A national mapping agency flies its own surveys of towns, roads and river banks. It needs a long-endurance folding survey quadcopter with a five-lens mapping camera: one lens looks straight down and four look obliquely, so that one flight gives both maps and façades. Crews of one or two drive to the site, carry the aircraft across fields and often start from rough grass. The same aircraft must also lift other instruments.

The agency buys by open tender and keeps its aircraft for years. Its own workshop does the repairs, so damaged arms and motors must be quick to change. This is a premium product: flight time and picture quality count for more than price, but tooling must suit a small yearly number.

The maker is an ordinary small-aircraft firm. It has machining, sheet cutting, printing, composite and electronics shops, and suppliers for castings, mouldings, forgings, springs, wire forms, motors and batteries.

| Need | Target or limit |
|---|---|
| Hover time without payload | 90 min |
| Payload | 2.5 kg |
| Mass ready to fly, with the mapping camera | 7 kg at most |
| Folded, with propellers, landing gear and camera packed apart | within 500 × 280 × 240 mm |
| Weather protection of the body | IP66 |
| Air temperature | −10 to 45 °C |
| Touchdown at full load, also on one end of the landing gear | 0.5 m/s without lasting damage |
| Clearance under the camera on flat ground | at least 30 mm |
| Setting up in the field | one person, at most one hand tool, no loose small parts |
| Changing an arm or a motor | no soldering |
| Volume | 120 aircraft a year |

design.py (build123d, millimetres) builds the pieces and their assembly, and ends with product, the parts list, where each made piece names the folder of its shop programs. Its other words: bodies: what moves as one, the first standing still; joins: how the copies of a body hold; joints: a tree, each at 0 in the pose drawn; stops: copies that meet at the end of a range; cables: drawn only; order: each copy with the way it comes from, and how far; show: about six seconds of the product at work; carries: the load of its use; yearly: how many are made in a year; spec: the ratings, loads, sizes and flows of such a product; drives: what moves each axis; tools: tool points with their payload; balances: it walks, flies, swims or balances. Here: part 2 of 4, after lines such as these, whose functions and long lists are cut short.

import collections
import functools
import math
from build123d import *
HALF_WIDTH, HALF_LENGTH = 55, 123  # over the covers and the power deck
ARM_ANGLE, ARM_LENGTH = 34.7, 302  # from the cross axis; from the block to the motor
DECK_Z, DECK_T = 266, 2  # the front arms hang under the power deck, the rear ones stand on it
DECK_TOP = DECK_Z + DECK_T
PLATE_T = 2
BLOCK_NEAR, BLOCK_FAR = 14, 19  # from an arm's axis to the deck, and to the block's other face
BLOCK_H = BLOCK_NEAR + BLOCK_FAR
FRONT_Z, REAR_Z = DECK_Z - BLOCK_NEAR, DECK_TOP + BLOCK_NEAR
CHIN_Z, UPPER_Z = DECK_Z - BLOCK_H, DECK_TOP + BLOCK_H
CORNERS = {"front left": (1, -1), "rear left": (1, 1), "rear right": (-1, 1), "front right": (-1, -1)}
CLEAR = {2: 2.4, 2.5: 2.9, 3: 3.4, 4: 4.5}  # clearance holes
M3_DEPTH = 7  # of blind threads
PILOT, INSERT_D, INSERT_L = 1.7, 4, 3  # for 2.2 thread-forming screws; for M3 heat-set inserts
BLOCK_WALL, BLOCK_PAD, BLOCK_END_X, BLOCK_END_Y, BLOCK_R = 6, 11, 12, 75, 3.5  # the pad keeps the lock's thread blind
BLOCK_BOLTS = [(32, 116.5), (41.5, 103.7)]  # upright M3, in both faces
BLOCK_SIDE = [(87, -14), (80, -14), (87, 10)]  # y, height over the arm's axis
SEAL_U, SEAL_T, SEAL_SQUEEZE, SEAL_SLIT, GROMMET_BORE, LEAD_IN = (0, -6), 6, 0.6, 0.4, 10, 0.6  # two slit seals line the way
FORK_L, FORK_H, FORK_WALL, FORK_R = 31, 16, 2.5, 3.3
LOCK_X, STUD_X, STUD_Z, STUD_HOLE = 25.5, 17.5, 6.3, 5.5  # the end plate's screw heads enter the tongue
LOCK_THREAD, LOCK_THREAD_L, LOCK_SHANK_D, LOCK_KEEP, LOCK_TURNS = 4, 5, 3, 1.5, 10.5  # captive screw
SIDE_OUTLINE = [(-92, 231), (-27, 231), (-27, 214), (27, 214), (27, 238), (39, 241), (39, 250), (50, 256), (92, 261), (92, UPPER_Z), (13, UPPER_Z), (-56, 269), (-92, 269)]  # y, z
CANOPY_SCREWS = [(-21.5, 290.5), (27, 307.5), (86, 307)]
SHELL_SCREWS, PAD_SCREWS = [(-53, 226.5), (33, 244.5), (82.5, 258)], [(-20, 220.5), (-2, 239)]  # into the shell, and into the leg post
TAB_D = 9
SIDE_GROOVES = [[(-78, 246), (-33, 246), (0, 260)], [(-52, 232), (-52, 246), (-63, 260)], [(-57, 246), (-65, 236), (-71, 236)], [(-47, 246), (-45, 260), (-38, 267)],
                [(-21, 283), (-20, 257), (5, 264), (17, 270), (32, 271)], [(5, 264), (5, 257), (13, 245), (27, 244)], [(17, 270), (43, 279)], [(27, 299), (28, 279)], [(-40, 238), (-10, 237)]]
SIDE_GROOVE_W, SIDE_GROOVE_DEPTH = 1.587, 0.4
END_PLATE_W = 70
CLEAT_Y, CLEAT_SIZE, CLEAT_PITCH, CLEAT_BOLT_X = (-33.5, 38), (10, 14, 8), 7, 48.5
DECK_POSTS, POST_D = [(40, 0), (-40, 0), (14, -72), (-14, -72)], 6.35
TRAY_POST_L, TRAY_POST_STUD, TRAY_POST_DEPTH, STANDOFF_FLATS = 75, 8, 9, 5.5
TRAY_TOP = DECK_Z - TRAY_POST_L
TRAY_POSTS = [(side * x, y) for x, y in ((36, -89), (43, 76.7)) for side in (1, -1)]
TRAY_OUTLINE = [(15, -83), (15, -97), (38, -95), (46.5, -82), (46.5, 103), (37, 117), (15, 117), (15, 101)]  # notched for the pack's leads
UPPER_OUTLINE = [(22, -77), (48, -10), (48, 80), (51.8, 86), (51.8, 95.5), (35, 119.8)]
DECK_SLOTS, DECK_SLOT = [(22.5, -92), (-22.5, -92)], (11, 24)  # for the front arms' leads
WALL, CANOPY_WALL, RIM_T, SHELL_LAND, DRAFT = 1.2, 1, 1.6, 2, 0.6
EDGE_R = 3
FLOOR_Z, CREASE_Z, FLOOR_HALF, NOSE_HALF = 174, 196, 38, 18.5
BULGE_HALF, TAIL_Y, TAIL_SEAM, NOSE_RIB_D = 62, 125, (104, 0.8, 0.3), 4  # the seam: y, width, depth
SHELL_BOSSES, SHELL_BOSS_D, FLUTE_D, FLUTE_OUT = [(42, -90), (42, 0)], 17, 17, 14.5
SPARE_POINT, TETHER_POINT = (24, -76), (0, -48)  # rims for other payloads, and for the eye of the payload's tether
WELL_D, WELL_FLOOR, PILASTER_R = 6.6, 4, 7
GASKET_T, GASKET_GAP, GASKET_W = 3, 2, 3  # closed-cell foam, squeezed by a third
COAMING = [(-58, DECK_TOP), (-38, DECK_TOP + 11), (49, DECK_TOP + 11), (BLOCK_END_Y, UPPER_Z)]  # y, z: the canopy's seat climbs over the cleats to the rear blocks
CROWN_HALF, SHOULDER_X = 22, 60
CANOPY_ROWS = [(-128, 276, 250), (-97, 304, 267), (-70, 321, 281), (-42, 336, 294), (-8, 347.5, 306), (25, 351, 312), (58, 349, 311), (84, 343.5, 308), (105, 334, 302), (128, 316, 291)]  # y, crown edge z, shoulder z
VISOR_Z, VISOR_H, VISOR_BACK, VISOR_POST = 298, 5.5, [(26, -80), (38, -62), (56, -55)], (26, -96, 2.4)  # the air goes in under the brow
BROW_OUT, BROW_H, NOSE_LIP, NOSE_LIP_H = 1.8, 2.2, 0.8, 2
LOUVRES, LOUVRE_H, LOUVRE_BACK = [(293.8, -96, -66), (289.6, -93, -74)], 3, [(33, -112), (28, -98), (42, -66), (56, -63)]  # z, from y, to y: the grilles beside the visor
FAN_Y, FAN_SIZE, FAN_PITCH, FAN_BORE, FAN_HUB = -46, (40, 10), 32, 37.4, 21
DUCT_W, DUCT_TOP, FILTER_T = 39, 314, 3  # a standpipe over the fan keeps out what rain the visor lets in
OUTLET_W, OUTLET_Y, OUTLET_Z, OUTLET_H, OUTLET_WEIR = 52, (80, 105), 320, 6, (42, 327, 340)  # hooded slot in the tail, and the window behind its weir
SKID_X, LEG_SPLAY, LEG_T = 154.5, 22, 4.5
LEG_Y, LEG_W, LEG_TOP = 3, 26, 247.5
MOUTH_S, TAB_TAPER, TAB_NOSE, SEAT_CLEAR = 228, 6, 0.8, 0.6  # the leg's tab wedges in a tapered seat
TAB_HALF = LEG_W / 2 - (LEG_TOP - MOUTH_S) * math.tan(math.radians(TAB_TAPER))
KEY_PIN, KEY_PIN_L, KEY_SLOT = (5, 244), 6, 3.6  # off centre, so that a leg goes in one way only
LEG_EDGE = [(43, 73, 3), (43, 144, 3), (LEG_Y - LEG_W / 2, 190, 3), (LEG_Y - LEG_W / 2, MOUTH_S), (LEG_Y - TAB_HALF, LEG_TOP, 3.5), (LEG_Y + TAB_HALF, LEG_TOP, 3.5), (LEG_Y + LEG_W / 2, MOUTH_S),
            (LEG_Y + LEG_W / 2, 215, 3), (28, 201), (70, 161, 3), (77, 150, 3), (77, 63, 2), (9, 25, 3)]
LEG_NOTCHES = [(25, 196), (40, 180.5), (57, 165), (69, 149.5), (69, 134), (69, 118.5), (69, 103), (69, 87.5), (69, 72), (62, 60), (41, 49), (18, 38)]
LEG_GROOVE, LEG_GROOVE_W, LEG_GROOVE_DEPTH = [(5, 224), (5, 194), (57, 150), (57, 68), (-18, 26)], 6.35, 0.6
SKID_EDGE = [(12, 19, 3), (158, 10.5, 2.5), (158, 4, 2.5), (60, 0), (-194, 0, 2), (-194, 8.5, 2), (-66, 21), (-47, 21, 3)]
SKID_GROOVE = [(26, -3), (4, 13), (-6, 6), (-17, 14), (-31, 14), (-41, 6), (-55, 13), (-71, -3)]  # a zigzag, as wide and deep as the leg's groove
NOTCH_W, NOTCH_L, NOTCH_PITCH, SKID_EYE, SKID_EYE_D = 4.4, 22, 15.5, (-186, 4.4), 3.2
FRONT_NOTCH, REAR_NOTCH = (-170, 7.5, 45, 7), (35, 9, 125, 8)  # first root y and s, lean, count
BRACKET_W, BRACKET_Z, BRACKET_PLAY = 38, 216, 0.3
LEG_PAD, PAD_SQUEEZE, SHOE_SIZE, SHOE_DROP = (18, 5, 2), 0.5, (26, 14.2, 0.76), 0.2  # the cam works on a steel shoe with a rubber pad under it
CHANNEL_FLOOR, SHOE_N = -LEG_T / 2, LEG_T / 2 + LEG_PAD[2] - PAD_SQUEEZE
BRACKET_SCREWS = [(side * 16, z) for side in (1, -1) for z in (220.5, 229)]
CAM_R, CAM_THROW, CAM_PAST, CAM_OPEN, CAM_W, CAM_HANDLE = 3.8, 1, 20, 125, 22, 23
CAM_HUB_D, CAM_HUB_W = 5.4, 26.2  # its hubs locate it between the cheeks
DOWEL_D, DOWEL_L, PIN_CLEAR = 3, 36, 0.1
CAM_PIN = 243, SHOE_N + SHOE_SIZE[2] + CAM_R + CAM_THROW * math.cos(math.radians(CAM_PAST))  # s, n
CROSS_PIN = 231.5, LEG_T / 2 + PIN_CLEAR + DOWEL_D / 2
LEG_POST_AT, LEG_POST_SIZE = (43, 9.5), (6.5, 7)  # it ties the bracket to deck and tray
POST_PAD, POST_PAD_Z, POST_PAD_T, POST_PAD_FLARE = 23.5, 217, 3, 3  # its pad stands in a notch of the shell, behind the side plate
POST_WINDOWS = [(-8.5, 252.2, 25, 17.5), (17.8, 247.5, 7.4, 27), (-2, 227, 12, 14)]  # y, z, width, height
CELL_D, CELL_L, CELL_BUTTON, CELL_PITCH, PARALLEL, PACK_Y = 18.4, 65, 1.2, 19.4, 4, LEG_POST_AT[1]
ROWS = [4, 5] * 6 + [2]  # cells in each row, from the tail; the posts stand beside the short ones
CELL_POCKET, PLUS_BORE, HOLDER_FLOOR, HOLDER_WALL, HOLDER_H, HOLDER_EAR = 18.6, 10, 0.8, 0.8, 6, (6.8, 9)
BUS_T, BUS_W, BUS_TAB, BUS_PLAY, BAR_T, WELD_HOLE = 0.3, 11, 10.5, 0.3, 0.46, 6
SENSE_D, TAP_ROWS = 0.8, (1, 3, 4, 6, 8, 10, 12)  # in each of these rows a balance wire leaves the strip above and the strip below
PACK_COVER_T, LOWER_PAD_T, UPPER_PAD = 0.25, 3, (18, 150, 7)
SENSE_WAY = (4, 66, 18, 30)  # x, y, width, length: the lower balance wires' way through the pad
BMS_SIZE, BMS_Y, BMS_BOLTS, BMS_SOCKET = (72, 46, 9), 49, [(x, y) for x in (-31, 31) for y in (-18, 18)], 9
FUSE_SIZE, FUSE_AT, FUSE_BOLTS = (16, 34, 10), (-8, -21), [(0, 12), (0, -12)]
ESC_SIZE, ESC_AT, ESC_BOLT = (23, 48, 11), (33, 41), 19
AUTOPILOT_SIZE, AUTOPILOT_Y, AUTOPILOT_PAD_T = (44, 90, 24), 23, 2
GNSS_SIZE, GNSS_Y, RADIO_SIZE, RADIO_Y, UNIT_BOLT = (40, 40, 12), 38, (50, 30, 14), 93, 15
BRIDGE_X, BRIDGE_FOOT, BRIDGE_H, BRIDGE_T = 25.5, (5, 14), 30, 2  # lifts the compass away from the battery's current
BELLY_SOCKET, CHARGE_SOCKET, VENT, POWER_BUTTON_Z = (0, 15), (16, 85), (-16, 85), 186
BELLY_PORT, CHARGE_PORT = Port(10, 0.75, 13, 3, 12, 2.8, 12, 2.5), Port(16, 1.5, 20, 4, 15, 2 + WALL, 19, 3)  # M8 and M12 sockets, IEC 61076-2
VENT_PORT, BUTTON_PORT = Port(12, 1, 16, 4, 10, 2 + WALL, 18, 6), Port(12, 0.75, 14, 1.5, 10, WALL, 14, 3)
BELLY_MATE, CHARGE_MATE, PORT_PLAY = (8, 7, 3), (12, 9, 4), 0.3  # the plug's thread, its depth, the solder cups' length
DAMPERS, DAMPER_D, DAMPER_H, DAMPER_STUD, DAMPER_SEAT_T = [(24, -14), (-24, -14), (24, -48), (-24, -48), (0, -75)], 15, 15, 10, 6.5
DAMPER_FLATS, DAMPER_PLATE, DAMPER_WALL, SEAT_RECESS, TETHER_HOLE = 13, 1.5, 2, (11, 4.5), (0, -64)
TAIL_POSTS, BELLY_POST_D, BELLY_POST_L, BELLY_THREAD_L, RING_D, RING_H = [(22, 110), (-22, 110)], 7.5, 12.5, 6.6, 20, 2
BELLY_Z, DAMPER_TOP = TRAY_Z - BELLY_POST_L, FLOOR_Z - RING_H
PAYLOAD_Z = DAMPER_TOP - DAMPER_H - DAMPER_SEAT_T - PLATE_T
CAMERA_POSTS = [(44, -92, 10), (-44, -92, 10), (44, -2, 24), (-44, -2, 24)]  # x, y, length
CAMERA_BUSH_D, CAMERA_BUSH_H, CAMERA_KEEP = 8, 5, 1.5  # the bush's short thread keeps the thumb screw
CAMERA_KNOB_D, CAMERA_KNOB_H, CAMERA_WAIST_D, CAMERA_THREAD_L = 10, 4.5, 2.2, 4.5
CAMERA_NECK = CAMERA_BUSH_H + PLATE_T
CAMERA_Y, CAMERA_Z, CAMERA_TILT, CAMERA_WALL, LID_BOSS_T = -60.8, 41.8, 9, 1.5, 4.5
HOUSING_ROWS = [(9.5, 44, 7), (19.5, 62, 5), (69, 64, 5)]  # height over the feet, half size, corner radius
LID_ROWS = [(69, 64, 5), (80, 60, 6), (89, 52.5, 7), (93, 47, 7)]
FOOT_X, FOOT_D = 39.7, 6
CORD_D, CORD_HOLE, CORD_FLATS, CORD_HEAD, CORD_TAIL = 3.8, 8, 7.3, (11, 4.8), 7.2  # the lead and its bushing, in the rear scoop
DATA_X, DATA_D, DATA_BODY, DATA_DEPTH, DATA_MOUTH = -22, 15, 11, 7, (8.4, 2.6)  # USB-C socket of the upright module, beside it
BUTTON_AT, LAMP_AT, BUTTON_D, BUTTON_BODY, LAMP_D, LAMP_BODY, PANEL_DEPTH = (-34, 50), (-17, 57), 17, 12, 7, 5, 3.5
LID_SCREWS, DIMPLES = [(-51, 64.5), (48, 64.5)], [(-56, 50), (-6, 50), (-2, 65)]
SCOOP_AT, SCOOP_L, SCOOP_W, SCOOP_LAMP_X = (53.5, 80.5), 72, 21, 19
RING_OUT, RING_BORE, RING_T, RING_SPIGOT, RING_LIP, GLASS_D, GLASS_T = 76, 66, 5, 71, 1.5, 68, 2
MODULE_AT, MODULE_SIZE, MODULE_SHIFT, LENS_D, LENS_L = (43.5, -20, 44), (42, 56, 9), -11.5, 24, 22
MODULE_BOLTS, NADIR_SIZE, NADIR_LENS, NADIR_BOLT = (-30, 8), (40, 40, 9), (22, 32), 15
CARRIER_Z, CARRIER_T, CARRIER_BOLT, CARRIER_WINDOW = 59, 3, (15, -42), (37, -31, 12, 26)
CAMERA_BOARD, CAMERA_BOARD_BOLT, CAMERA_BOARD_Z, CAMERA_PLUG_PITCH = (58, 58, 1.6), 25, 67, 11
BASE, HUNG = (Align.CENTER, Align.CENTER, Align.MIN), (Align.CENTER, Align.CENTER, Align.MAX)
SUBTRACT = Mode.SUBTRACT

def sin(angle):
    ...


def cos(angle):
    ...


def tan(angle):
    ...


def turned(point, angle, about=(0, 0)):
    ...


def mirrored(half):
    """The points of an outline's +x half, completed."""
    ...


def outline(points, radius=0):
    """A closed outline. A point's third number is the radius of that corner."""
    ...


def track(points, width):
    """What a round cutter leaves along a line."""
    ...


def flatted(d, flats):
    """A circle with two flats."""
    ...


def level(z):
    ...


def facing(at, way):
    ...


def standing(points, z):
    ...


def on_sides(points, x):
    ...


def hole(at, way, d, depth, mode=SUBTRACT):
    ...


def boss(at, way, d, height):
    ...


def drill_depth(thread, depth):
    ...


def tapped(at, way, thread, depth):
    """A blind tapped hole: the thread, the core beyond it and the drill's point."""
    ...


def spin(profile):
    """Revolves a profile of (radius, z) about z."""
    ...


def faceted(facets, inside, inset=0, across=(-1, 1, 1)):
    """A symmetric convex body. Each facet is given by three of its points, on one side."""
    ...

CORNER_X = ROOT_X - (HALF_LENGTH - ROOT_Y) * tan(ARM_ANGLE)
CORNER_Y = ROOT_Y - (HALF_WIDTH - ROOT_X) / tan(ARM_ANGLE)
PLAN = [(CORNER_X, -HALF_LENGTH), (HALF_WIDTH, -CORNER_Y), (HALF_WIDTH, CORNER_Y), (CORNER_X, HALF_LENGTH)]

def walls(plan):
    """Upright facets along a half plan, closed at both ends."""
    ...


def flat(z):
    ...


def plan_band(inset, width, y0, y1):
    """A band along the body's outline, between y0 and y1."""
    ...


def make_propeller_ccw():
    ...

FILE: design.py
def make_propeller_cw():
    with BuildPart() as propeller:
        add(mirror(make_propeller_ccw(), Plane.XZ, mode=Mode.PRIVATE))
    return propeller.part


def plate(shape, holes, windows=()):
    """A routed plate; holes: (x, y, diameter)."""
    with BuildPart() as part:
        with BuildSketch():
            add(shape)
            for window in windows:
                add(window, mode=SUBTRACT)
            for x, y, d in holes:
                with Locations((x, y)):
                    Circle(d / 2, mode=SUBTRACT)
        extrude(amount=PLATE_T)
    return part.part


def window(x, y, width, length, radius=3):
    return outline([(x + a * width / 2, y + b * length / 2) for a, b in ((-1, -1), (1, -1), (1, 1), (-1, 1))], radius)


SIDE_SCREWS = [*[(-y, FRONT_Z + z) for y, z in BLOCK_SIDE], *[(y, REAR_Z - z) for y, z in BLOCK_SIDE], *[(y, DECK_TOP + CLEAT_SIZE[2] / 2) for y in CLEAT_Y]]
COVER_SCREWS = CANOPY_SCREWS + SHELL_SCREWS + PAD_SCREWS
LEG_SCREWS = [(LEG_Y + y, z) for y, z in BRACKET_SCREWS]
LEG_POSTS = mirrored([LEG_POST_AT])


@functools.cache
def make_side_plate_left():
    """x is the aircraft's y, y its height over the ground; the grooved face is outside."""
    with BuildSketch() as shape:
        add(outline(SIDE_OUTLINE, 1.5))
        for y, z in CANOPY_SCREWS + SHELL_SCREWS:
            add(track([(y, z), (y, z + math.copysign(9, DECK_Z - z))], TAB_D))
    with BuildPart() as side:
        add(plate(shape.sketch, [(y, z, 3.2) for y, z in SIDE_SCREWS + COVER_SCREWS + LEG_SCREWS]))
        for line in SIDE_GROOVES:
            extrude(level(PLATE_T) * track(line, SIDE_GROOVE_W), -SIDE_GROOVE_DEPTH, mode=SUBTRACT)
    return side.part


def make_side_plate_right():
    with BuildPart() as side:
        add(mirror(make_side_plate_left(), Plane.YZ, mode=Mode.PRIVATE))
    return side.part


def make_end_plate():
    holes = [(side * x, z, d) for side in (1, -1) for x, z, d in ((STUD_X, STUD_Z, 2.7), (STUD_X, -STUD_Z, 2.7), (LOCK_X, 0, CLEAR[LOCK_THREAD]))]
    return plate(window(0, (BLOCK_NEAR - BLOCK_FAR) / 2, END_PLATE_W, BLOCK_H - 0.2, 1), holes)


def make_chin_tie():
    """Ties the front blocks together from below."""
    x, y = BLOCK_BOLTS[0]
    return plate(outline(mirrored([(x + 2, -y - 3.4), (x + 4.5, -y), (x + 3, 6 - y), (x - 12, 6 - y), (x - 18, 4 - y)]), 2), [(x, -y, 3.2), (-x, -y, 3.2)])


REAR_BOLTS = [(side * x, y) for x, y in BLOCK_BOLTS for side in (1, -1)]
FRONT_BOLTS = [(x, -y) for x, y in REAR_BOLTS]
RADIO_BOLTS, GNSS_BOLTS, BRIDGE_BOLTS = mirrored([(UNIT_BOLT, RADIO_Y)]), mirrored([(UNIT_BOLT, GNSS_Y)]), [(side * BRIDGE_X, GNSS_Y + y) for side in (1, -1) for y in (-4, 4)]
FAN_BOLTS = [(side * FAN_PITCH / 2, FAN_Y + side * FAN_PITCH / 2) for side in (1, -1)]


def make_upper_deck():
    windows = [window(side * 37, 42, 13, 56) for side in (1, -1)] + [window(side * 31, -12, 10, 18) for side in (1, -1)] + [window(0, 23, 30, 70), window(0, 112.5, 46, 7)]
    holes = [(*p, 3.2) for p in DECK_POSTS + REAR_BOLTS + RADIO_BOLTS + FAN_BOLTS] + [(*p, CLEAR[2]) for p in BRIDGE_BOLTS] + [(0, FAN_Y, FAN_BORE)]
    return plate(outline(mirrored(UPPER_OUTLINE), 3), holes, windows)


def make_receiver_bridge():
    """Straddles the autopilot."""
    span = 2 * BRIDGE_X + BRIDGE_FOOT[0]
    with BuildPart() as bridge:
        extrude(window(0, 0, span, BRIDGE_FOOT[1], 1), BRIDGE_H)
        Box(span - 2 * BRIDGE_FOOT[0], BRIDGE_FOOT[1], BRIDGE_H - BRIDGE_T, align=BASE, mode=SUBTRACT)
        for x, y in BRIDGE_BOLTS:
            hole((x, y - GNSS_Y, 0), (0, 0, 1), PILOT, 7)
        for x, _ in GNSS_BOLTS:
            hole((x, 0, BRIDGE_H), (0, 0, -1), CLEAR[3], BRIDGE_T)
    return bridge.part


BELLY_POSTS = DAMPERS + TAIL_POSTS
TRAY_BOLTS = BELLY_POSTS + [(x, BMS_Y + y) for x, y in BMS_BOLTS] + [(FUSE_AT[0] + x, FUSE_AT[1] + y) for x, y in FUSE_BOLTS]


def make_battery_tray():
    """The band between its windows ties the two leg posts together."""
    windows = [window(8, -20, 18, 32), window(0, -54, 32, 26), window(0, BMS_Y, 46, 42), window(0, 85, 66, 18)]
    return plate(outline(mirrored(TRAY_OUTLINE), 3), [(*p, 3.2) for p in TRAY_POSTS + LEG_POSTS + TRAY_BOLTS], windows)


def make_payload_plate():
    (x, front, _), rear = CAMERA_POSTS[0], CAMERA_POSTS[2][1]
    half = [(x + 5, front - 5), (x + 5, front + 8), (x - 8, front + 24), (x - 8, rear - 24), (x + 5, rear - 8), (x + 5, rear + 5)]
    return plate(outline(mirrored(half), 4), [(*p[:2], 3.2) for p in CAMERA_POSTS] + [(*p, CLEAR[4]) for p in DAMPERS] + [(*TETHER_HOLE, 3.2)], [window(0, -33, 26, 50, 5), window(23, -76, 18, 22), window(-23, -76, 18, 22)])


ESC_PLACES = [(sx * ESC_AT[0], sy * ESC_AT[1]) for sx, sy in CORNERS.values()]
ESC_BOLTS = [(x, y + d) for x, y in ESC_PLACES for d in (ESC_BOLT, -ESC_BOLT)]
CLEAT_BOLTS = [(side * CLEAT_BOLT_X, y + CLEAT_PITCH) for side in (1, -1) for y in CLEAT_Y]
DECK_HOLES = FRONT_BOLTS + REAR_BOLTS + TRAY_POSTS + LEG_POSTS + DECK_POSTS + ESC_BOLTS + CLEAT_BOLTS


def make_power_deck():
    """The heavy-copper board that is also the frame's main deck."""
    return plate(outline(mirrored(PLAN)), [(*p, 3.2) for p in DECK_HOLES], [window(*p, *DECK_SLOT) for p in DECK_SLOTS])


def make_deck_cleat():
    """Joins a side plate to the deck. The origin lies under its side screw, on the plate."""
    width, length, height = CLEAT_SIZE
    with BuildPart() as cleat:
        extrude(window(-width / 2, CLEAT_PITCH / 2, width, length, 1), height)
        hole((0, 0, height / 2), (-1, 0, 0), 3, width)
        hole((CLEAT_BOLT_X - HALF_WIDTH, CLEAT_PITCH, 0), (0, 0, 1), 3, height)
    return cleat.part


def post_profile(d, length, bore=0):
    return [(bore / 2, 0), (d / 2 - 0.3, 0), (d / 2, 0.3), (d / 2, length - 0.3), (d / 2 - 0.3, length), (bore / 2, length)]


def make_deck_post():
    with BuildPart() as post:
        spin(post_profile(POST_D, BLOCK_H))
        tapped((0, 0, 0), (0, 0, 1), 3, M3_DEPTH)
        tapped((0, 0, BLOCK_H), (0, 0, -1), 3, M3_DEPTH)
    return post.part


def make_belly_post():
    """Carries a damper or the shell's tail from the tray: M4 below, M3 above."""
    with BuildPart() as post:
        spin(post_profile(BELLY_POST_D, BELLY_POST_L))
        tapped((0, 0, 0), (0, 0, 1), 4, BELLY_THREAD_L)
        hole((0, 0, 0), (0, 0, 1), 3, BELLY_POST_L)
    return post.part


def make_damper_seat():
    with BuildPart() as seat:
        spin(post_profile(DAMPER_D, DAMPER_SEAT_T, CLEAR[4]))
        hole((0, 0, DAMPER_SEAT_T), (0, 0, -1), *SEAT_RECESS)
    return seat.part


def make_camera_post(length):
    """M3 at both ends; the short one is tapped right through."""
    through = length < 2 * drill_depth(3, M3_DEPTH)
    with BuildPart() as post:
        spin(post_profile(POST_D, length, 3 if through else 0))
        if not through:
            tapped((0, 0, 0), (0, 0, 1), 3, M3_DEPTH)
            tapped((0, 0, length), (0, 0, -1), 3, M3_DEPTH)
    return post.part


def make_camera_bush():
    """Bonded on the payload plate. The thumb screw's thread draws back into it, under the short thread at its top."""
    with BuildPart() as bush:
        spin(post_profile(CAMERA_BUSH_D, CAMERA_BUSH_H, 3))
        hole((0, 0, 0), (0, 0, 1), CLEAR[3], CAMERA_BUSH_H - CAMERA_KEEP)
    return bush.part


def make_camera_screw():
    """A knurled thumb screw; its waist runs free in the bush's thread, which keeps it when it is undone. z = 0 bears on the bush."""
    r, waist, knob, tip = 1.5, CAMERA_WAIST_D / 2, CAMERA_KNOB_D / 2, -CAMERA_NECK - CAMERA_THREAD_L
    with BuildPart() as screw:
        spin([(0, tip), (r - 0.4, tip), (r, tip + 0.4), (r, -CAMERA_NECK), (waist, -CAMERA_NECK), (waist, 0), (knob, 0), (knob, CAMERA_KNOB_H),
              (knob - 1.5, CAMERA_KNOB_H), (knob - 1.5, 1.5), (0, 1.5)])
    return screw.part


# ================================================================ seals: each cover presses on a closed ring of foam strips
def sheet(shape, thickness):
    with BuildPart() as strip:
        extrude(shape, thickness, dir=(0, 0, 1))
    return strip.part


def make_coaming():
    """Stands on the deck's edge behind a side plate; x is the aircraft's y, y its height."""
    with BuildSketch() as shape:
        add(outline([*COAMING, (BLOCK_END_Y, DECK_TOP)]))
        with Locations(*[(y + CLEAT_PITCH / 2, DECK_TOP) for y in CLEAT_Y]):
            Rectangle(CLEAT_SIZE[1] + 0.2, 2 * CLEAT_SIZE[2] + 0.2, mode=SUBTRACT)
    return sheet(shape.sketch, GASKET_W)


def make_canopy_front_gasket():
    return sheet(plan_band(0, GASKET_W, -2 * HALF_LENGTH, COAMING[0][0]), GASKET_T)


def over_coaming(gap, height):
    return outline([*[(y, z + gap) for y, z in COAMING], *[(y, z + gap + height) for y, z in reversed(COAMING)]])


def make_canopy_side_gasket():
    return sheet(over_coaming(0, GASKET_T), GASKET_W)


def make_canopy_rear_gasket():
    return sheet(plan_band(0, GASKET_W, BLOCK_END_Y, 2 * HALF_LENGTH), GASKET_T)


def make_duct_gasket():
    """Seals the canopy's standpipe to the upper deck, round the fan."""
    return sheet(window(0, 0, DUCT_W + 2 * GASKET_W, DUCT_W + 2 * GASKET_W) - window(0, 0, DUCT_W, DUCT_W, 1), GASKET_T)


def make_inlet_filter():
    """Open-cell and water-repellent, like the outlet's; it is squeezed into the standpipe's top."""
    return sheet(window(0, 0, DUCT_W + SEAL_SQUEEZE, DUCT_W + SEAL_SQUEEZE, 1), FILTER_T)


def make_outlet_filter():
    width, low, high = OUTLET_WEIR
    return sheet(window(0, 0, width + 3, high - low + 3, 1), FILTER_T)


def make_shell_front_gasket():
    return sheet(plan_band(0, GASKET_W, -2 * HALF_LENGTH, GASKET_T - BLOCK_END_Y), GASKET_T)


def make_shell_step_gasket():
    """Runs up the tail of a front hinge block."""
    return sheet(outline([(0, 0), (GASKET_W, 0), (GASKET_W, BLOCK_H - GASKET_T), (0, BLOCK_H - GASKET_T)]), GASKET_T)


def post_pad(grown=0):
    """The pad of a leg post, as (y, z); it widens upward, so that the rising shell closes on its gasket."""
    low, half = POST_PAD_Z - grown, POST_PAD + grown
    return [(half + (SHELL_RIM - low) * tan(POST_PAD_FLARE), SHELL_RIM), (half, low, 1 + grown)]


def make_post_gasket():
    """Runs round the pad of a leg post."""
    return sheet(outline(mirrored(post_pad(GASKET_T)[::-1])) - outline(mirrored(post_pad()[::-1])), GASKET_W)


def make_shell_rear_gasket():
    return sheet(plan_band(0, GASKET_W, -BLOCK_END_Y, 2 * HALF_LENGTH), GASKET_T)


# ================================================================ covers
SHELL_RIM, CHIN_RIM = DECK_Z - GASKET_GAP, CHIN_Z - GASKET_GAP
HULL_FACETS = [*walls(PLAN)[2:], flat(FLOOR_Z), flat(DECK_Z + 10), [(HALF_WIDTH, 0, CREASE_Z), (HALF_WIDTH, 1, CREASE_Z), (FLOOR_HALF, 0, FLOOR_Z)], [(20, -122, 228), (35, -121, 228), (22, -95, FLOOR_Z)],
               [(0, -HALF_LENGTH, CHIN_Z), (1, -HALF_LENGTH, CHIN_Z), (0, 1 - HALF_LENGTH, FLOOR_Z)], [(*PLAN[0], CHIN_Z), (*PLAN[1], CHIN_Z), (HALF_WIDTH - 1.2, -CORNER_Y, FLOOR_Z)]]
NOSE_FACETS = [[(NOSE_HALF, 0, CREASE_Z), (NOSE_HALF, 1, CREASE_Z), (NOSE_HALF + 1, 0, CHIN_Z)], [(0, -122.5, CHIN_Z), (1, -122.5, CHIN_Z), (0, -115, 185)], [(0, -115, 185), (1, -115, 185), (0, -95, FLOOR_Z + 0.5)],
               flat(FLOOR_Z + 0.5), [(0, -88, 0), (1, -88, 0), (0, -88, 1)], flat(CHIN_Z + 6)]
BULGE_FACETS = [*walls([(48, 14), (BULGE_HALF, 52), (BULGE_HALF, 107), (46, TAIL_Y)])[2:], flat(FLOOR_Z), flat(230), [(0, 14, FLOOR_Z), (1, 14, FLOOR_Z), (0, 13, 217)], [(48, 14, FLOOR_Z), (BULGE_HALF, 52, FLOOR_Z), (49, 14, 217)],
                [(BULGE_HALF, 0, 217), (BULGE_HALF, 1, 217), (HALF_WIDTH, 0, 224)], [(BULGE_HALF, 0, 187), (BULGE_HALF, 1, 187), (49, 0, FLOOR_Z)], [(BULGE_HALF, 44, 203), (BULGE_HALF, 74, 217), (HALF_WIDTH, 74, 224)],
                [(BULGE_HALF, 107, 217), (46, TAIL_Y, 217), (HALF_WIDTH, 102, 224)], [(0, TAIL_Y, 217), (1, TAIL_Y, 217), (0, 118, 224)]]
HULL, NOSE, BULGE = (HULL_FACETS, (0, 0, 220)), (NOSE_FACETS, (0, -105, 205)), (BULGE_FACETS, (0, 80, 200))

NOSE_RIB = (19.1, -118.5, 221), (18.5, -96.5, 177)  # runs down the corner between the nose and the hull
FLUTES = [(x + math.copysign(FLUTE_OUT * cos(ARM_ANGLE), x), y - FLUTE_OUT * sin(ARM_ANGLE)) for x, y in FRONT_BOLTS[2:]]  # on the front corners


def rounded(lump, inset=0):
    """One lump of the shell, its edges blended."""
    body = faceted(*lump, inset)
    return body.fillet(EDGE_R - inset, body.edges()) if inset < EDGE_R else body


def hanging_cone(x, y, z, d, height, angle=DRAFT, mode=SUBTRACT):
    """Widens downward from its top at z."""
    with Locations((x, y, z)):
        Cone(d / 2 + height * tan(angle), d / 2, height, align=HUNG, mode=mode)


def lobes(inset=0):
    """The four round swellings along the floor's edges."""
    with Locations(*[(x, y, FLOOR_Z - 0.5 + 1.5 * inset) for x, y in mirrored(SHELL_BOSSES)]):
        Cone(SHELL_BOSS_D / 2 - 0.4 - inset, SHELL_BOSS_D / 2 - inset, 25, align=BASE)


def over_rim(below=0):
    """What lies over the shell's stepped rim and in its notches for the leg posts."""
    step, chin, rim = GASKET_GAP - BLOCK_END_Y + below, CHIN_RIM - below, SHELL_RIM - below
    with BuildPart() as air:
        extrude(Plane.YZ * outline([(-130, chin), (step, chin), (step, rim), (130, rim), (130, 300), (-130, 300)]), 100, both=True)
        extrude(Plane.YZ * outline(mirrored(post_pad(GASKET_GAP + below)[::-1])), 100, both=True)
    return air.part


def shell_room():
    """The shell's inside."""
    land = over_rim(RIM_T) & extrude(level(CREASE_Z) * plan_band(0, SHELL_LAND, -130, 130), DECK_Z - CREASE_Z, dir=(0, 0, 1), mode=Mode.PRIVATE)  # widens the rim on its gaskets
    with BuildPart() as room:
        add(rounded(HULL, WALL))
        for side in (1, -1):
            for y, z in SHELL_SCREWS:  # pilasters for the inserts
                hanging_cone(side * (HALF_WIDTH - INSERT_L + PILASTER_R), y, z + INSERT_D, 2 * PILASTER_R, 3 * INSERT_D)
        for bolt, flute in zip(FRONT_BOLTS[2:], FLUTES):  # columns round the screw wells
            extrude(level(CHIN_Z) * track([bolt, flute], WELL_D + 2 * WALL), CHIN_Z - FLOOR_Z, dir=(0, 0, -1), taper=-DRAFT, mode=SUBTRACT)
        add([rounded(NOSE, WALL), rounded(BULGE, WALL)])
        add(land, mode=SUBTRACT)
        lobes(WALL)
        hole((*BELLY_SOCKET, DAMPER_TOP + BELLY_PORT.panel), (0, 0, 1), RING_D - 3, WALL, Mode.ADD)  # thins the floor for the socket's nut
        with Locations(*standing(BELLY_POSTS, FLOOR_Z)):  # pads under the belly posts
            Cylinder(BELLY_POST_D / 2 + 1, BELLY_Z - FLOOR_Z, align=BASE, mode=SUBTRACT)
    return room.part


def shell_outside():
    """The shell before it is hollowed."""
    ports, spare = {BELLY_SOCKET: BELLY_PORT, CHARGE_SOCKET: CHARGE_PORT, VENT: VENT_PORT}, [*mirrored([SPARE_POINT]), TETHER_POINT]
    tail_skin = faceted(*BULGE, -1) - rounded(BULGE, TAIL_SEAM[2])
    with BuildPart() as shell:
        add([rounded(lump) for lump in (HULL, NOSE, BULGE)])
        for side in (1, -1):
            add(tail_skin & Pos(side * BULGE_HALF, TAIL_SEAM[0], FLOOR_Z) * Box(2 * (BULGE_HALF - 50), TAIL_SEAM[1], 42, align=BASE, mode=Mode.PRIVATE), mode=SUBTRACT)
            top, foot = Vector(side * NOSE_RIB[0][0], *NOSE_RIB[0][1:]), Vector(side * NOSE_RIB[1][0], *NOSE_RIB[1][1:])
            with Locations(facing(foot, top - foot)):
                Cone(NOSE_RIB_D / 2 + 0.3, 0.5, (top - foot).length, align=BASE)
        lobes()
        add(over_rim(), mode=SUBTRACT)
        for bolt, flute in zip(FRONT_BOLTS[2:], FLUTES):  # screw wells under the front hinge blocks
            boss((*bolt, CHIN_RIM), (0, 0, 1), WELL_D + 1, GASKET_GAP)  # stop for the gasket's squeeze
            hanging_cone(*bolt, CHIN_Z - WELL_FLOOR, WELL_D, 50)
            hole((*bolt, CHIN_Z), (0, 0, -1), CLEAR[3], WELL_FLOOR)
            hanging_cone(*flute, CHIN_Z, FLUTE_D, 45, 2 * DRAFT)
        with Locations(*on_sides(SHELL_SCREWS, HALF_WIDTH)):
            Cylinder(INSERT_D / 2, INSERT_L + 1, align=HUNG, mode=SUBTRACT)
        with Locations(*standing([*DAMPERS, *ports, *spare], DAMPER_TOP)):
            Cylinder(RING_D / 2, RING_H + 1, align=BASE)
        for at, port in ports.items():
            hole((*at, DAMPER_TOP), (0, 0, 1), port.thread + PORT_PLAY, 6)
        hole((0, TAIL_Y, POWER_BUTTON_Z), (0, -1, 0), BUTTON_PORT.thread + PORT_PLAY, 4)
        for points, z, d, depth in ((BELLY_POSTS, DAMPER_TOP, CLEAR[4], 6), (spare, DAMPER_TOP, RING_D - 5, RING_H), (mirrored(SHELL_BOSSES), FLOOR_Z - 0.5, SHELL_BOSS_D - 4, 0.8)):
            with Locations(*standing(points, z)):
                Cylinder(d / 2, depth, align=BASE, mode=SUBTRACT)
        boss((TETHER_POINT[0] - 2, TETHER_POINT[1], DAMPER_TOP - 1), (1, 0, 0), 8, 4)  # the tether's eye
        hole((TETHER_POINT[0] - 2, TETHER_POINT[1], DAMPER_TOP - 1), (1, 0, 0), 3, 4)
        extrude(level(FLOOR_Z) * (window(0, 19, 52, 36) - window(0, 19, 49.6, 33.6, 1.8)), 0.4, mode=SUBTRACT)  # border of the floor panel
    return shell.part


def make_lower_shell():
    with BuildPart() as shell:
        add(shell_outside())
        add(shell_room(), mode=SUBTRACT)
    return shell.part


def canopy_section(y, crown, shoulder, wall):
    edge, top, low = CROWN_HALF - 0.4 * wall, crown - 1.15 * wall, shoulder - 1.75 * wall
    with BuildSketch(Plane.XZ.offset(-y)) as section:
        with BuildLine():
            Polyline((-SHOULDER_X, low), (-SHOULDER_X, 230), (SHOULDER_X, 230), (SHOULDER_X, low))
            for side in (1, -1):
                ThreePointArc((side * SHOULDER_X, low), (side * (SHOULDER_X + edge) / 2, (low + top) / 2 + 3), (side * edge, top))
            ThreePointArc((edge, top), (0, top + 2), (-edge, top))
        make_face()
    return section.sketch


def canopy_body(wall=0):
    brow = DECK_TOP + 4
    facets = [*walls(PLAN), flat(DECK_Z - 10), [(0, -HALF_LENGTH, brow), (1, -HALF_LENGTH, brow), (0, -98, 303)], [(CORNER_X, -HALF_LENGTH, brow), (HALF_WIDTH, -CORNER_Y, brow), (28, -101, 299)]]
    with BuildPart() as body:
        loft([canopy_section(*row, wall) for row in CANOPY_ROWS])
        add(faceted(facets, (0, 0, 300), wall), mode=Mode.INTERSECT)
    return body.part


def air_rooms(grown=0):
    """The chambers behind visor and grilles and behind the outlet, before the canopy's skin bounds them; both drain outward."""
    def prism(half, z0, z1):
        shape = outline(mirrored(half))
        return extrude(level(z0 - grown) * (offset(shape, grown, kind=Kind.INTERSECTION) if grown else shape), z1 - z0 + grown, dir=(0, 0, 1), mode=Mode.PRIVATE)

    floor, back = UPPER_Z + PLATE_T + GASKET_GAP + CANOPY_WALL, FAN_Y + DUCT_W / 2 + GASKET_W - CANOPY_WALL
    grilles = [prism([(SHOULDER_X, -112), *reversed(LOUVRE_BACK)], LOUVRES[-1][0], VISOR_Z + 1)]
    return [*grilles, prism([(SHOULDER_X, -130), (SHOULDER_X, VISOR_BACK[-1][1]), *reversed(VISOR_BACK)], VISOR_Z, 360), prism([(SHOULDER_X, -130), (SHOULDER_X, back)], floor, 360),
            prism([(OUTLET_W / 2, OUTLET_Y[0]), (OUTLET_W / 2, 130)], OUTLET_Z, 360)]


def make_canopy():
    rim, duct_z = DECK_TOP + GASKET_GAP, UPPER_Z + PLATE_T + GASKET_GAP
    outside, inside = canopy_body(), canopy_body(CANOPY_WALL)
    brow = (canopy_body(-BROW_OUT) - canopy_body(CANOPY_WALL / 2)) & Pos(0, VISOR_BACK[-1][1], VISOR_Z + VISOR_H) * Box(2 * SHOULDER_X, 80, BROW_H, align=(Align.CENTER, Align.MAX, Align.MIN))
    with BuildPart() as canopy:
        add(outside)
        add(inside - air_rooms(CANOPY_WALL), mode=SUBTRACT)
        for room in air_rooms():
            add(inside & room, mode=SUBTRACT)
        visor = [(SHOULDER_X, -130), (SHOULDER_X, VISOR_BACK[-1][1]), *reversed(VISOR_BACK)]
        extrude(level(VISOR_Z) * outline(mirrored(visor)), VISOR_H, dir=(0, 0, 1), mode=SUBTRACT)
        add(brow)
        for side in (1, -1):
            add(outside & Pos(side * VISOR_POST[0], VISOR_POST[1], VISOR_Z - 1) * Box(VISOR_POST[2], 12, VISOR_H + 2, align=BASE, mode=Mode.PRIVATE))
            for z, y0, y1 in LOUVRES:
                extrude(level(z) * outline([(side * x, y) for x, y in ((30, y0), (SHOULDER_X, y0), (SHOULDER_X, y1), (42, y1))]), LOUVRE_H, dir=(0, 0, 1), mode=SUBTRACT)
        extrude(level(duct_z) * window(0, FAN_Y, DUCT_W + 2 * CANOPY_WALL, DUCT_W + 2 * CANOPY_WALL, 2), DUCT_TOP - duct_z)
        extrude(level(duct_z) * window(0, FAN_Y, DUCT_W + 2 * GASKET_W, DUCT_W + 2 * GASKET_W), RIM_T)  # its flange
        extrude(level(duct_z) * window(0, FAN_Y, DUCT_W, DUCT_W, 1), DUCT_TOP - duct_z, mode=SUBTRACT)
        with Locations((0, OUTLET_Y[1], OUTLET_Z)):
            Box(OUTLET_W, 30, OUTLET_H, align=(Align.CENTER, Align.MIN, Align.MIN), mode=SUBTRACT)
        with Locations((0, OUTLET_Y[0], OUTLET_WEIR[1])):
            Box(OUTLET_WEIR[0], 3 * CANOPY_WALL, OUTLET_WEIR[2] - OUTLET_WEIR[1], align=BASE, mode=SUBTRACT)
        edge = [(-130, rim), *[(y, z + GASKET_GAP) for y, z in COAMING], (130, UPPER_Z + GASKET_GAP), (130, 240), (-130, 240)]
        extrude(Plane.YZ * outline(edge), 100, both=True, mode=SUBTRACT)
        for z, y0, y1 in ((rim, -130, COAMING[0][0]), (UPPER_Z + GASKET_GAP, BLOCK_END_Y, 130)):  # a flange all round bears on the gaskets
            extrude(level(z) * plan_band(0.8, GASKET_W - 0.8, y0, y1), RIM_T)
        extrude(level(rim) * plan_band(-NOSE_LIP, 2 * NOSE_LIP, -130, -CORNER_Y), NOSE_LIP_H)
        for side in (1, -1):
            extrude(Plane.YZ.offset(side * (HALF_WIDTH - 0.8)) * over_coaming(GASKET_GAP, RIM_T), GASKET_W - 0.8, dir=(-side, 0, 0))
            for y, z in CANOPY_SCREWS:
                boss((side * (HALF_WIDTH - 0.5), y, z), (-side, 0, 0), INSERT_D + 3.2, INSERT_L + 1.7)
                hole((side * HALF_WIDTH, y, z), (-side, 0, 0), INSERT_D, INSERT_L + 1)
    return canopy.part


def make_leg():
    """Leg and skid are one plate."""
    with BuildPart() as leg:
        with BuildSketch():
            add(outline(LEG_EDGE + SKID_EDGE))
            for y, s in LEG_NOTCHES:
                add(track([(y + NOTCH_W / 2, s), (y + 40, s)], NOTCH_W), mode=SUBTRACT)
            add(track([(LEG_Y + KEY_PIN[0], KEY_PIN[1]), (LEG_Y + KEY_PIN[0], LEG_TOP + KEY_SLOT)], KEY_SLOT), mode=SUBTRACT)
            for y, s, lean, count in (FRONT_NOTCH, REAR_NOTCH):
                for k in range(count):
                    root = (y + k * NOTCH_PITCH, s)
                    add(track([root, turned((root[0] + NOTCH_L, s), lean, root)], NOTCH_W), mode=SUBTRACT)
            with Locations(SKID_EYE):
                Circle(SKID_EYE_D / 2, mode=SUBTRACT)
        extrude(amount=LEG_T / 2, both=True)
        for side in (1, -1):
            nose = [(LEG_TOP, side * (LEG_T / 2 - TAB_NOSE)), (LEG_TOP, side * LEG_T / 2), (LEG_TOP - TAB_NOSE, side * LEG_T / 2)]
            extrude(Plane.YZ * outline(nose), LEG_W, both=True, mode=SUBTRACT)
            for groove in (LEG_GROOVE, SKID_GROOVE):
                extrude(level(side * LEG_T / 2) * track(groove, LEG_GROOVE_W), -side * LEG_GROOVE_DEPTH, mode=SUBTRACT)
    return leg.part


LEG_Z = LEG_T / 2 * sin(LEG_SPLAY)
BRACKET_WAY = (0, -sin(LEG_SPLAY), cos(LEG_SPLAY))  # square to the side plate, on the bracket's axes


def on_side_plate(z):
    """(s, n) of the side plate's face at height z."""
    return turned((z - LEG_Z, HALF_WIDTH + PLATE_T - SKID_X), LEG_SPLAY)


def bracket_channel():
    """Over the leg, where shoe and lever lie."""
    return window(0, LEG_TOP + SEAT_CLEAR - 16, LEG_W + 2 * BRACKET_PLAY, 32, FORK_R)


def bracket_seat():
    return outline(mirrored([(TAB_HALF + (LEG_TOP - s) * tan(TAB_TAPER), s) for s in (MOUTH_S - 10, LEG_TOP + SEAT_CLEAR)]), FORK_R)


SHOE_S = LEG_TOP + SEAT_CLEAR - BRACKET_PLAY - SHOE_SIZE[1] / 2


def make_leg_shoe():
    """Lies between cheeks, cross pin and cam; with the leg out it rests on the seat's ledges."""
    return flat_pad(*SHOE_SIZE)


def make_leg_pad():
    """Presses the leg onto the metal floor with 200 N, or 100 N at the thin end of its tolerance; a landing presses it the same way."""
    return flat_pad(*LEG_PAD, radius=1)


def make_leg_bracket():
    """x runs along the body, y up the leg (s), z outward (n). The leg lies in the seat, under the cross pin and the cam."""
    top, back = LEG_TOP + 3, CAM_PIN[1] + 4
    profile = [on_side_plate(BRACKET_Z), on_side_plate(232), (top, 9, 2), (CAM_PIN[0] + 3, back, 2), (CAM_PIN[0] - 4, back, 2), (MOUTH_S, 7, 1.5), (MOUTH_S, CHANNEL_FLOOR - 1.5)]
    with BuildPart() as bracket:
        extrude(Plane.YZ * outline(profile), BRACKET_W / 2, both=True)
        extrude(level(SHOE_N - SHOE_DROP) * bracket_channel(), 20, mode=SUBTRACT)
        extrude(level(CHANNEL_FLOOR) * bracket_seat(), 20, dir=(0, 0, 1), mode=SUBTRACT)
        for s, n in (CAM_PIN, CROSS_PIN):
            hole((-BRACKET_W / 2, s, n), (1, 0, 0), DOWEL_D - 0.02, BRACKET_W)
        for x, s in mirrored([KEY_PIN]):  # the key pin goes in the rear one, on either side
            hole((x, s, CHANNEL_FLOOR), (0, 0, -1), DOWEL_D - 0.02, KEY_PIN_L)
        for y, z in BRACKET_SCREWS:
            tapped((y, *on_side_plate(z)), BRACKET_WAY, 3, M3_DEPTH)
    return bracket.part


@functools.cache
def make_leg_post_left():
    """Leads the leg's moment into deck and tray. x is the aircraft's y, y its height; z = 0 lies on the side plate."""
    (x, y), (depth, width) = LEG_POST_AT, LEG_POST_SIZE
    middle = x - HALF_WIDTH
    with BuildPart() as post:
        with BuildSketch():
            add(outline(mirrored(post_pad()[::-1])))
            for opening in POST_WINDOWS:
                add(window(*opening, FORK_R), mode=SUBTRACT)
        extrude(amount=-POST_PAD_T)
        with Locations((y, (POST_PAD_Z + SHELL_RIM) / 2, 0)):
            Box(width, SHELL_RIM - POST_PAD_Z, -middle, align=HUNG)
        with Locations((y, (TRAY_TOP + DECK_Z) / 2, middle)):
            Box(width, TRAY_POST_L, depth)
        for points, d in ((LEG_SCREWS, 3.2), (PAD_SCREWS, 3)):
            for at in points:
                hole((*at, 0), (0, 0, -1), d, POST_PAD_T)
        tapped((y, TRAY_TOP, middle), (0, 1, 0), 3, M3_DEPTH)
        tapped((y, DECK_Z, middle), (0, -1, 0), 3, M3_DEPTH)
    return post.part


def make_leg_post_right():
    with BuildPart() as post:
        add(mirror(make_leg_post_left(), Plane.YZ, mode=Mode.PRIVATE))
    return post.part


def make_leg_lever():
    """Turns about x. Its eccentric has gone CAM_PAST beyond centre when the heel lies on the cross pin."""
    heel = CROSS_PIN[0] - CAM_PIN[0], CROSS_PIN[1] + DOWEL_D / 2 - CAM_PIN[1]
    centre = CAM_THROW * sin(CAM_PAST), -CAM_THROW * cos(CAM_PAST)
    back = centre[1] + CAM_R
    with BuildPart() as lever:
        with BuildSketch(Plane.YZ) as side:
            with Locations(centre):
                Circle(CAM_R)
            add(outline([(centre[0], back), (-CAM_HANDLE / 2, back, 8), (-CAM_HANDLE, 0.6, 0.8), (-CAM_HANDLE, -1.6, 0.8), (heel[0] - 4, -1, FORK_R), (heel[0] - 2, heel[1], 0.8), (0, heel[1])]))
            fillet(side.vertices().sort_by_distance((-CAM_R, heel[1], 0))[0], FORK_R)
        extrude(amount=CAM_W / 2, both=True)
        boss((-CAM_HUB_W / 2, 0, 0), (1, 0, 0), CAM_HUB_D, CAM_HUB_W)
        hole((-CAM_HUB_W / 2, 0, 0), (1, 0, 0), DOWEL_D + 0.03, CAM_HUB_W)
    return lever.part


# ================================================================ battery
# Fourteen groups of four lie in series along a line that winds from the tail, the pack's minus, to the nose.
CELLS = [((-1) ** row * (k - (count - 1) / 2) * CELL_PITCH, (len(ROWS) // 2 - row) * CELL_PITCH * cos(30)) for row, count in enumerate(ROWS) for k in range(count)]
GROUPS = [CELLS[k:k + PARALLEL] for k in range(0, len(CELLS), PARALLEL)]
LINKS = [GROUPS[0], *[a + b for a, b in zip(GROUPS, GROUPS[1:])], GROUPS[-1]]  # even ones lie below the cells, odd ones on top
LINK_KINDS = {"Minus terminal": [0], "Bus link A": [1, 9, 10], "Bus link B": [2, 8, 11], "Bus link C": [3, 7, 12], "Bus link D": [4, 6], "Bus link E": [5], "Bus link F": [13], "Plus terminal": [14]}
TURNED_LINKS = (6, 7, 8, 9)  # these lie end for end
NECKS = {4: LINKS[4][1:5], 5: LINKS[5][2:6], 6: LINKS[6][3:7]}  # the cells along which a link narrows to one strip's width
TAPS = [(CELL_PITCH / 2, CELLS[sum(ROWS[:row])][1]) for row in TAP_ROWS]
TABS = {0: (CELLS[2], 1), len(LINKS) - 1: (CELLS[-2], -1)}  # the cell from which a terminal's tab leaves, and its way along y


def neighbours(points):
    return [(a, b) for i, a in enumerate(points) for b in points[:i] if math.dist(a, b) < 1.1 * CELL_PITCH]


def link_place(k):
    """From the middle of its cells."""
    return Pos(*[sum(values) / len(values) for values in zip(*LINKS[k])]) * Rot(0, 0, 180 * (k in TURNED_LINKS))


def link_outline(k, width=BUS_W):
    with BuildSketch() as strip:
        for pair in neighbours(LINKS[k]):
            add(track(pair, width))
        if k in TABS:
            (x, y), way = TABS[k]
            add(track([(x, y), (x, y + way * (BUS_TAB - BUS_W / 2))], width))
    return Face(strip.face().outer_wire())


def bus_plate(kind):
    """Nickel-plated strip, spot-welded to the ends of one group or two through a window of the holder."""
    k = LINK_KINDS[kind][0]
    return sheet(link_place(k).inverse() * link_outline(k), BUS_T)


def terminal_bar(kind):
    """Copper, soldered over a terminal before that is welded through its holes; it gathers the current to the lead."""
    k = LINK_KINDS[kind][0]
    with BuildSketch() as shape:
        add(link_outline(k))
        with Locations(*LINKS[k]):
            Circle(WELD_HOLE / 2, mode=SUBTRACT)
    return sheet(link_place(k).inverse() * shape.sketch, BAR_T)


def make_minus_terminal():
    return bus_plate("Minus terminal")


def make_plus_terminal():
    return bus_plate("Plus terminal")


def make_minus_bar():
    return terminal_bar("Minus terminal")


def make_plus_bar():
    return terminal_bar("Plus terminal")


def make_link_bar():
    """Copper, soldered over the neck of a link before that is welded through its holes."""
    with BuildPart() as bar:
        with BuildSketch():
            SlotCenterToCenter((PARALLEL - 1) * CELL_PITCH, BUS_W)
            with GridLocations(CELL_PITCH, 1, PARALLEL, 1):
                Circle(WELD_HOLE / 2, mode=SUBTRACT)
        extrude(amount=BAR_T)
    return bar.part


def make_bus_link_a():
    return bus_plate("Bus link A")


def make_bus_link_b():
    return bus_plate("Bus link B")


def make_bus_link_c():
    return bus_plate("Bus link C")


def make_bus_link_d():
    return bus_plate("Bus link D")


def make_bus_link_e():
    return bus_plate("Bus link E")


def make_bus_link_f():
    return bus_plate("Bus link F")


def pack_outline():
    """Round the outer cells, with the clefts between them partly filled."""
    with BuildSketch() as cells:
        with Locations(*CELLS):
            Circle(CELL_POCKET / 2 + HOLDER_WALL)
        for pair in neighbours(CELLS):
            add(track(pair, BUS_W + 2 * (BUS_PLAY + HOLDER_WALL)))
    return Face(cells.face().outer_wire())


def cell_holder(top):
    """A pocket for each cell keeps the cans apart, a ring covers the shoulder of each plus end, and a window in the floor locates each strip. Its ears go round the tray's posts."""
    way = -1 if top else 1
    plus = [cell for k, group in enumerate(GROUPS) for cell in group if k % 2 != top]
    with BuildPart() as holder:
        extrude(pack_outline(), HOLDER_H, dir=(0, 0, way))
        for x, y in TRAY_POSTS:
            post = x, y - PACK_Y
            extrude(track([post, min(CELLS, key=lambda cell: math.dist(cell, post))], HOLDER_EAR[1]), HOLDER_H / 2, dir=(0, 0, way))
            hole((*post, 0), (0, 0, way), HOLDER_EAR[0], HOLDER_H)
        for cells, d, z in (([cell for cell in CELLS if cell not in plus], CELL_POCKET, HOLDER_FLOOR), (plus, PLUS_BORE, HOLDER_FLOOR), (plus, CELL_POCKET, HOLDER_FLOOR + CELL_BUTTON)):
            with Locations(*[facing((*cell, way * z), (0, 0, way)) for cell in cells]):
                Cylinder(d / 2, HOLDER_H, align=BASE, mode=SUBTRACT)
        extrude([link_outline(k, BUS_W + 2 * BUS_PLAY) for k in range(top, len(LINKS), 2)], HOLDER_FLOOR, dir=(0, 0, way), mode=SUBTRACT)
    return holder.part


def make_lower_cell_holder():
    return cell_holder(False)


def make_upper_cell_holder():
    return cell_holder(True)


def make_pack_cover():
    """Fish paper over the strips; it leaves the terminals' tabs and the balance wires' taps free."""
    with BuildSketch() as shape:
        add(outline(mirrored([(16, -99), (28, -91), (46, -90), (46, -78), (46, -11), (37, -8), (37, 8), (46, 11), (46, 59), (37, 61), (37, 74), (46, 77), (46, 90), (35, 105)]), 1))
        with Locations(*TAPS[:-1]):  # the foremost lies beyond its edge
            Circle(WELD_HOLE / 2, mode=SUBTRACT)
    return sheet(shape.sketch, PACK_COVER_T)


def make_lower_pad():
    with BuildPart() as pad:
        with BuildSketch():
            add(outline(mirrored([(16, -83), (16, -95), (29, -95), (29, -81), (45, -81), (45, 1), (38, 1), (38, 18), (45, 18), (45, 70), (38, 70), (38, 83), (45, 83), (45, 103), (36, 116), (16, 116), (16, 100)]), 1.5))
            add([window(0, -4, 38, 122), window(0, 85, 50, 18), window(*SENSE_WAY)], mode=SUBTRACT)
            with Locations(*TRAY_BOLTS):
                Circle(3.5, mode=SUBTRACT)
        extrude(amount=LOWER_PAD_T)
    return pad.part


def flat_pad(width, length, thickness, radius=3):
    with BuildPart() as pad:
        extrude(window(0, 0, width, length, radius), thickness)
    return pad.part


def make_upper_pad():
    return flat_pad(*UPPER_PAD)


def make_autopilot_pad():
    return flat_pad(*AUTOPILOT_SIZE[:2], AUTOPILOT_PAD_T)


# ================================================================ camera; z runs up from its feet
CAMERA = Pos(0, CAMERA_Y, CAMERA_Z) * Rot(-CAMERA_TILT, 0, 0)
SIDES = [Rot(0, 0, 90 * k) for k in range(4)]  # the four sides are alike
SEAM_H, FLOOR_H = HOUSING_ROWS[-1][0], HOUSING_ROWS[0][0]


def camera_skin(rows, inset=0, ruled=True):
    with BuildPart() as skin:
        loft([level(h) * window(0, 0, 2 * (half - inset), 2 * (half - inset), max(r - inset, 2)) for h, half, r in rows], ruled=ruled)
    return skin.part


def on_wall(x, h):
    """A place on the housing's front wall, z pointing out."""
    (h0, y0, _), (h1, y1, _) = HOUSING_ROWS[1:]
    return Plane(origin=(x, -y0 - (y1 - y0) * (h - h0) / (h1 - h0), h), x_dir=(1, 0, 0), z_dir=(0, h0 - h1, y0 - y1)).location


def on_scoop(x):
    return Plane(origin=(x, -SCOOP_AT[0], SCOOP_AT[1]), x_dir=(1, 0, 0), z_dir=(0, -1, 1)).location


CORD_SEAT, DATA_SEAT = SIDES[2] * on_scoop(0), SIDES[2] * on_scoop(DATA_X)
OBLIQUE = Plane(origin=MODULE_AT, x_dir=(1, 0, -1), z_dir=(-1, 0, -1)).location  # a module's back; z is its line of sight


def make_camera_housing():
    floor, crease, seam = HOUSING_ROWS
    with BuildPart() as housing:
        add(camera_skin(HOUSING_ROWS))
        fillet(housing.edges().group_by(Axis.Z)[2], 4)
        add(camera_skin([(floor[0] + CAMERA_WALL, floor[1] + 1.3, floor[2] + 1.3), (crease[0] + 1.3, *crease[1:]), (seam[0] + 1, *seam[1:])], CAMERA_WALL), mode=SUBTRACT)
        hole((0, 0, 0), (0, 0, 1), RING_SPIGOT + 0.3, 2 * FLOOR_H)
        for side in SIDES:
            with Locations(side * Pos(FOOT_X, -FOOT_X, 0)):
                Cylinder(FOOT_D / 2, FLOOR_H + 1, align=BASE)
            for (x, h), d, depth in [(BUTTON_AT, BUTTON_BODY + 0.2, 4), (LAMP_AT, LAMP_BODY + 0.2, 4), *[(at, 2.5, 4) for at in LID_SCREWS], *[(at, 2, 0.7) for at in DIMPLES]]:
                with Locations(side * on_wall(x, h)):
                    Cylinder(d / 2, 2 * depth, mode=SUBTRACT)
            with Locations(side * OBLIQUE * Pos(0, 42, MODULE_SIZE[2] / 2)):
                Box(MODULE_SIZE[0] + 2, 7, MODULE_SIZE[2] - 1, mode=SUBTRACT)  # slot over the module's ports
            for x in (-10, 0, 10):  # vents
                extrude(side * track([(x, -55.5), (x, -48.5)], 1.6), 2 * FLOOR_H + 1, mode=SUBTRACT)
    return housing.part

def make_camera_lid():
    down = (0, sin(CAMERA_TILT), -cos(CAMERA_TILT))
    inner = [(SEAM_H - 1, *LID_ROWS[0][1:]), *[(h - 1.2, half + 0.3, r) for h, half, r in LID_ROWS[1:3]], (LID_ROWS[3][0] - CAMERA_WALL, *LID_ROWS[3][1:])]
    scoops = [extrude(side * on_scoop(0) * SlotOverall(SCOOP_L, SCOOP_W), 15) for side in SIDES]
    backing = [extrude(side * on_scoop(0) * Pos(0, 0, -CAMERA_WALL) * SlotOverall(SCOOP_L + 3, SCOOP_W + 3), 15) for side in SIDES]
    with BuildPart() as lid:
        add(camera_skin(LID_ROWS, ruled=False))
        add(camera_skin(inner, CAMERA_WALL, ruled=False) - backing, mode=SUBTRACT)
        for side in SIDES:
            with Locations(side * Pos(*CARRIER_BOLT, CARRIER_Z + CARRIER_T)):
                Cylinder(3.2, LID_ROWS[-1][0] - CARRIER_Z - CARRIER_T - 1, align=BASE)
                Cylinder(PILOT / 2, 8, align=BASE, mode=SUBTRACT)
            for at in LID_SCREWS:  # lugs that reach into the housing
                with Locations(side * on_wall(*at) * Pos(0, 2.5, -CAMERA_WALL - 0.15)):
                    Box(7, 12, 5.5, align=HUNG)
                with Locations(side * on_wall(*at) * Pos(0, 7, -1.4)):
                    Box(7, 3, 2, align=HUNG)
                with Locations(side * on_wall(*at)):
                    Cylinder(PILOT / 2, 8, align=HUNG, mode=SUBTRACT)
        add(scoops, mode=SUBTRACT)
        for x, y, length in CAMERA_POSTS:  # seats square to the posts
            seat = (CAMERA.inverse() * Pos(x, y, PAYLOAD_Z - length)).position
            boss(seat, down, 8, LID_BOSS_T)
            hole(seat, -Vector(down), 6.6, 10)
            hole(seat, down, CLEAR[3], LID_BOSS_T)
            hole(seat + Vector(down) * LID_BOSS_T, down, 6.2, 4)
        for place, d in ((on_scoop(0), BUTTON_BODY + 0.2), (on_scoop(SCOOP_LAMP_X), LAMP_BODY + 0.2), (DATA_SEAT, DATA_BODY + 0.2)):  # the upright module's button, lamp and socket
            with Locations(place):
                Cylinder(d / 2, 6, mode=SUBTRACT)
        extrude(CORD_SEAT * flatted(CORD_HOLE, CORD_FLATS), -CAMERA_WALL, mode=SUBTRACT)
    return lid.part


def make_camera_carrier():
    """A pinwheel of four seats at 45 degrees round the seat of the upright module."""
    back, top = MODULE_AT[0] + MODULE_AT[2], CARRIER_Z + CARRIER_T
    petal = [(10, CARRIER_Z), (back - CARRIER_Z, CARRIER_Z), (51, back - 51), (51 + CARRIER_T * cos(45), back - 51 + CARRIER_T * cos(45)), (back + CARRIER_T / cos(45) - top, top), (10, top)]
    with BuildPart() as carrier:
        extrude(level(CARRIER_Z) * window(0, 0, 57, 57), CARRIER_T)
        for side in SIDES:
            extrude(side * (Plane.XZ.offset(6) * outline(petal)), 49)
            extrude(level(CARRIER_Z - 12) * side * window(*CARRIER_WINDOW), 12 + CARRIER_T, mode=SUBTRACT)
            with Locations(side * Pos(CAMERA_BOARD_BOLT, CAMERA_BOARD_BOLT, top)):
                Cylinder(2.7, CAMERA_BOARD_Z - top, align=BASE)
                Cylinder(PILOT / 2, 2 * (CAMERA_BOARD_Z - top), mode=SUBTRACT)
            with Locations(side * Pos(*CARRIER_BOLT, top)):
                Cylinder(1.25, 2 * CARRIER_T, mode=SUBTRACT)
            with Locations(*[side * OBLIQUE * Pos(0, -y, 0) for y in MODULE_BOLTS]):
                Cylinder(CLEAR[2] / 2, 2 * CARRIER_T, mode=SUBTRACT)
        for x in (NADIR_BOLT, -NADIR_BOLT):
            hole((x, 0, top), (0, 0, -1), CLEAR[2], CARRIER_T)
        extrude(level(CARRIER_Z) * window(0, 0, 18, 30), CARRIER_T, mode=SUBTRACT)
    return carrier.part


def make_window_ring():
    """z = 0 lies against the housing's floor."""
    with BuildPart() as ring:
        spin([(RING_BORE / 2, -RING_T), (RING_OUT / 2 - 0.5, -RING_T), (RING_OUT / 2, 0.5 - RING_T), (RING_OUT / 2, 0), (RING_SPIGOT / 2, 0), (RING_SPIGOT / 2, CAMERA_WALL),
              (GLASS_D / 2 + 0.3, CAMERA_WALL), (GLASS_D / 2 + 0.3, RING_LIP - RING_T), (RING_BORE / 2, RING_LIP - RING_T)])
    return ring.part
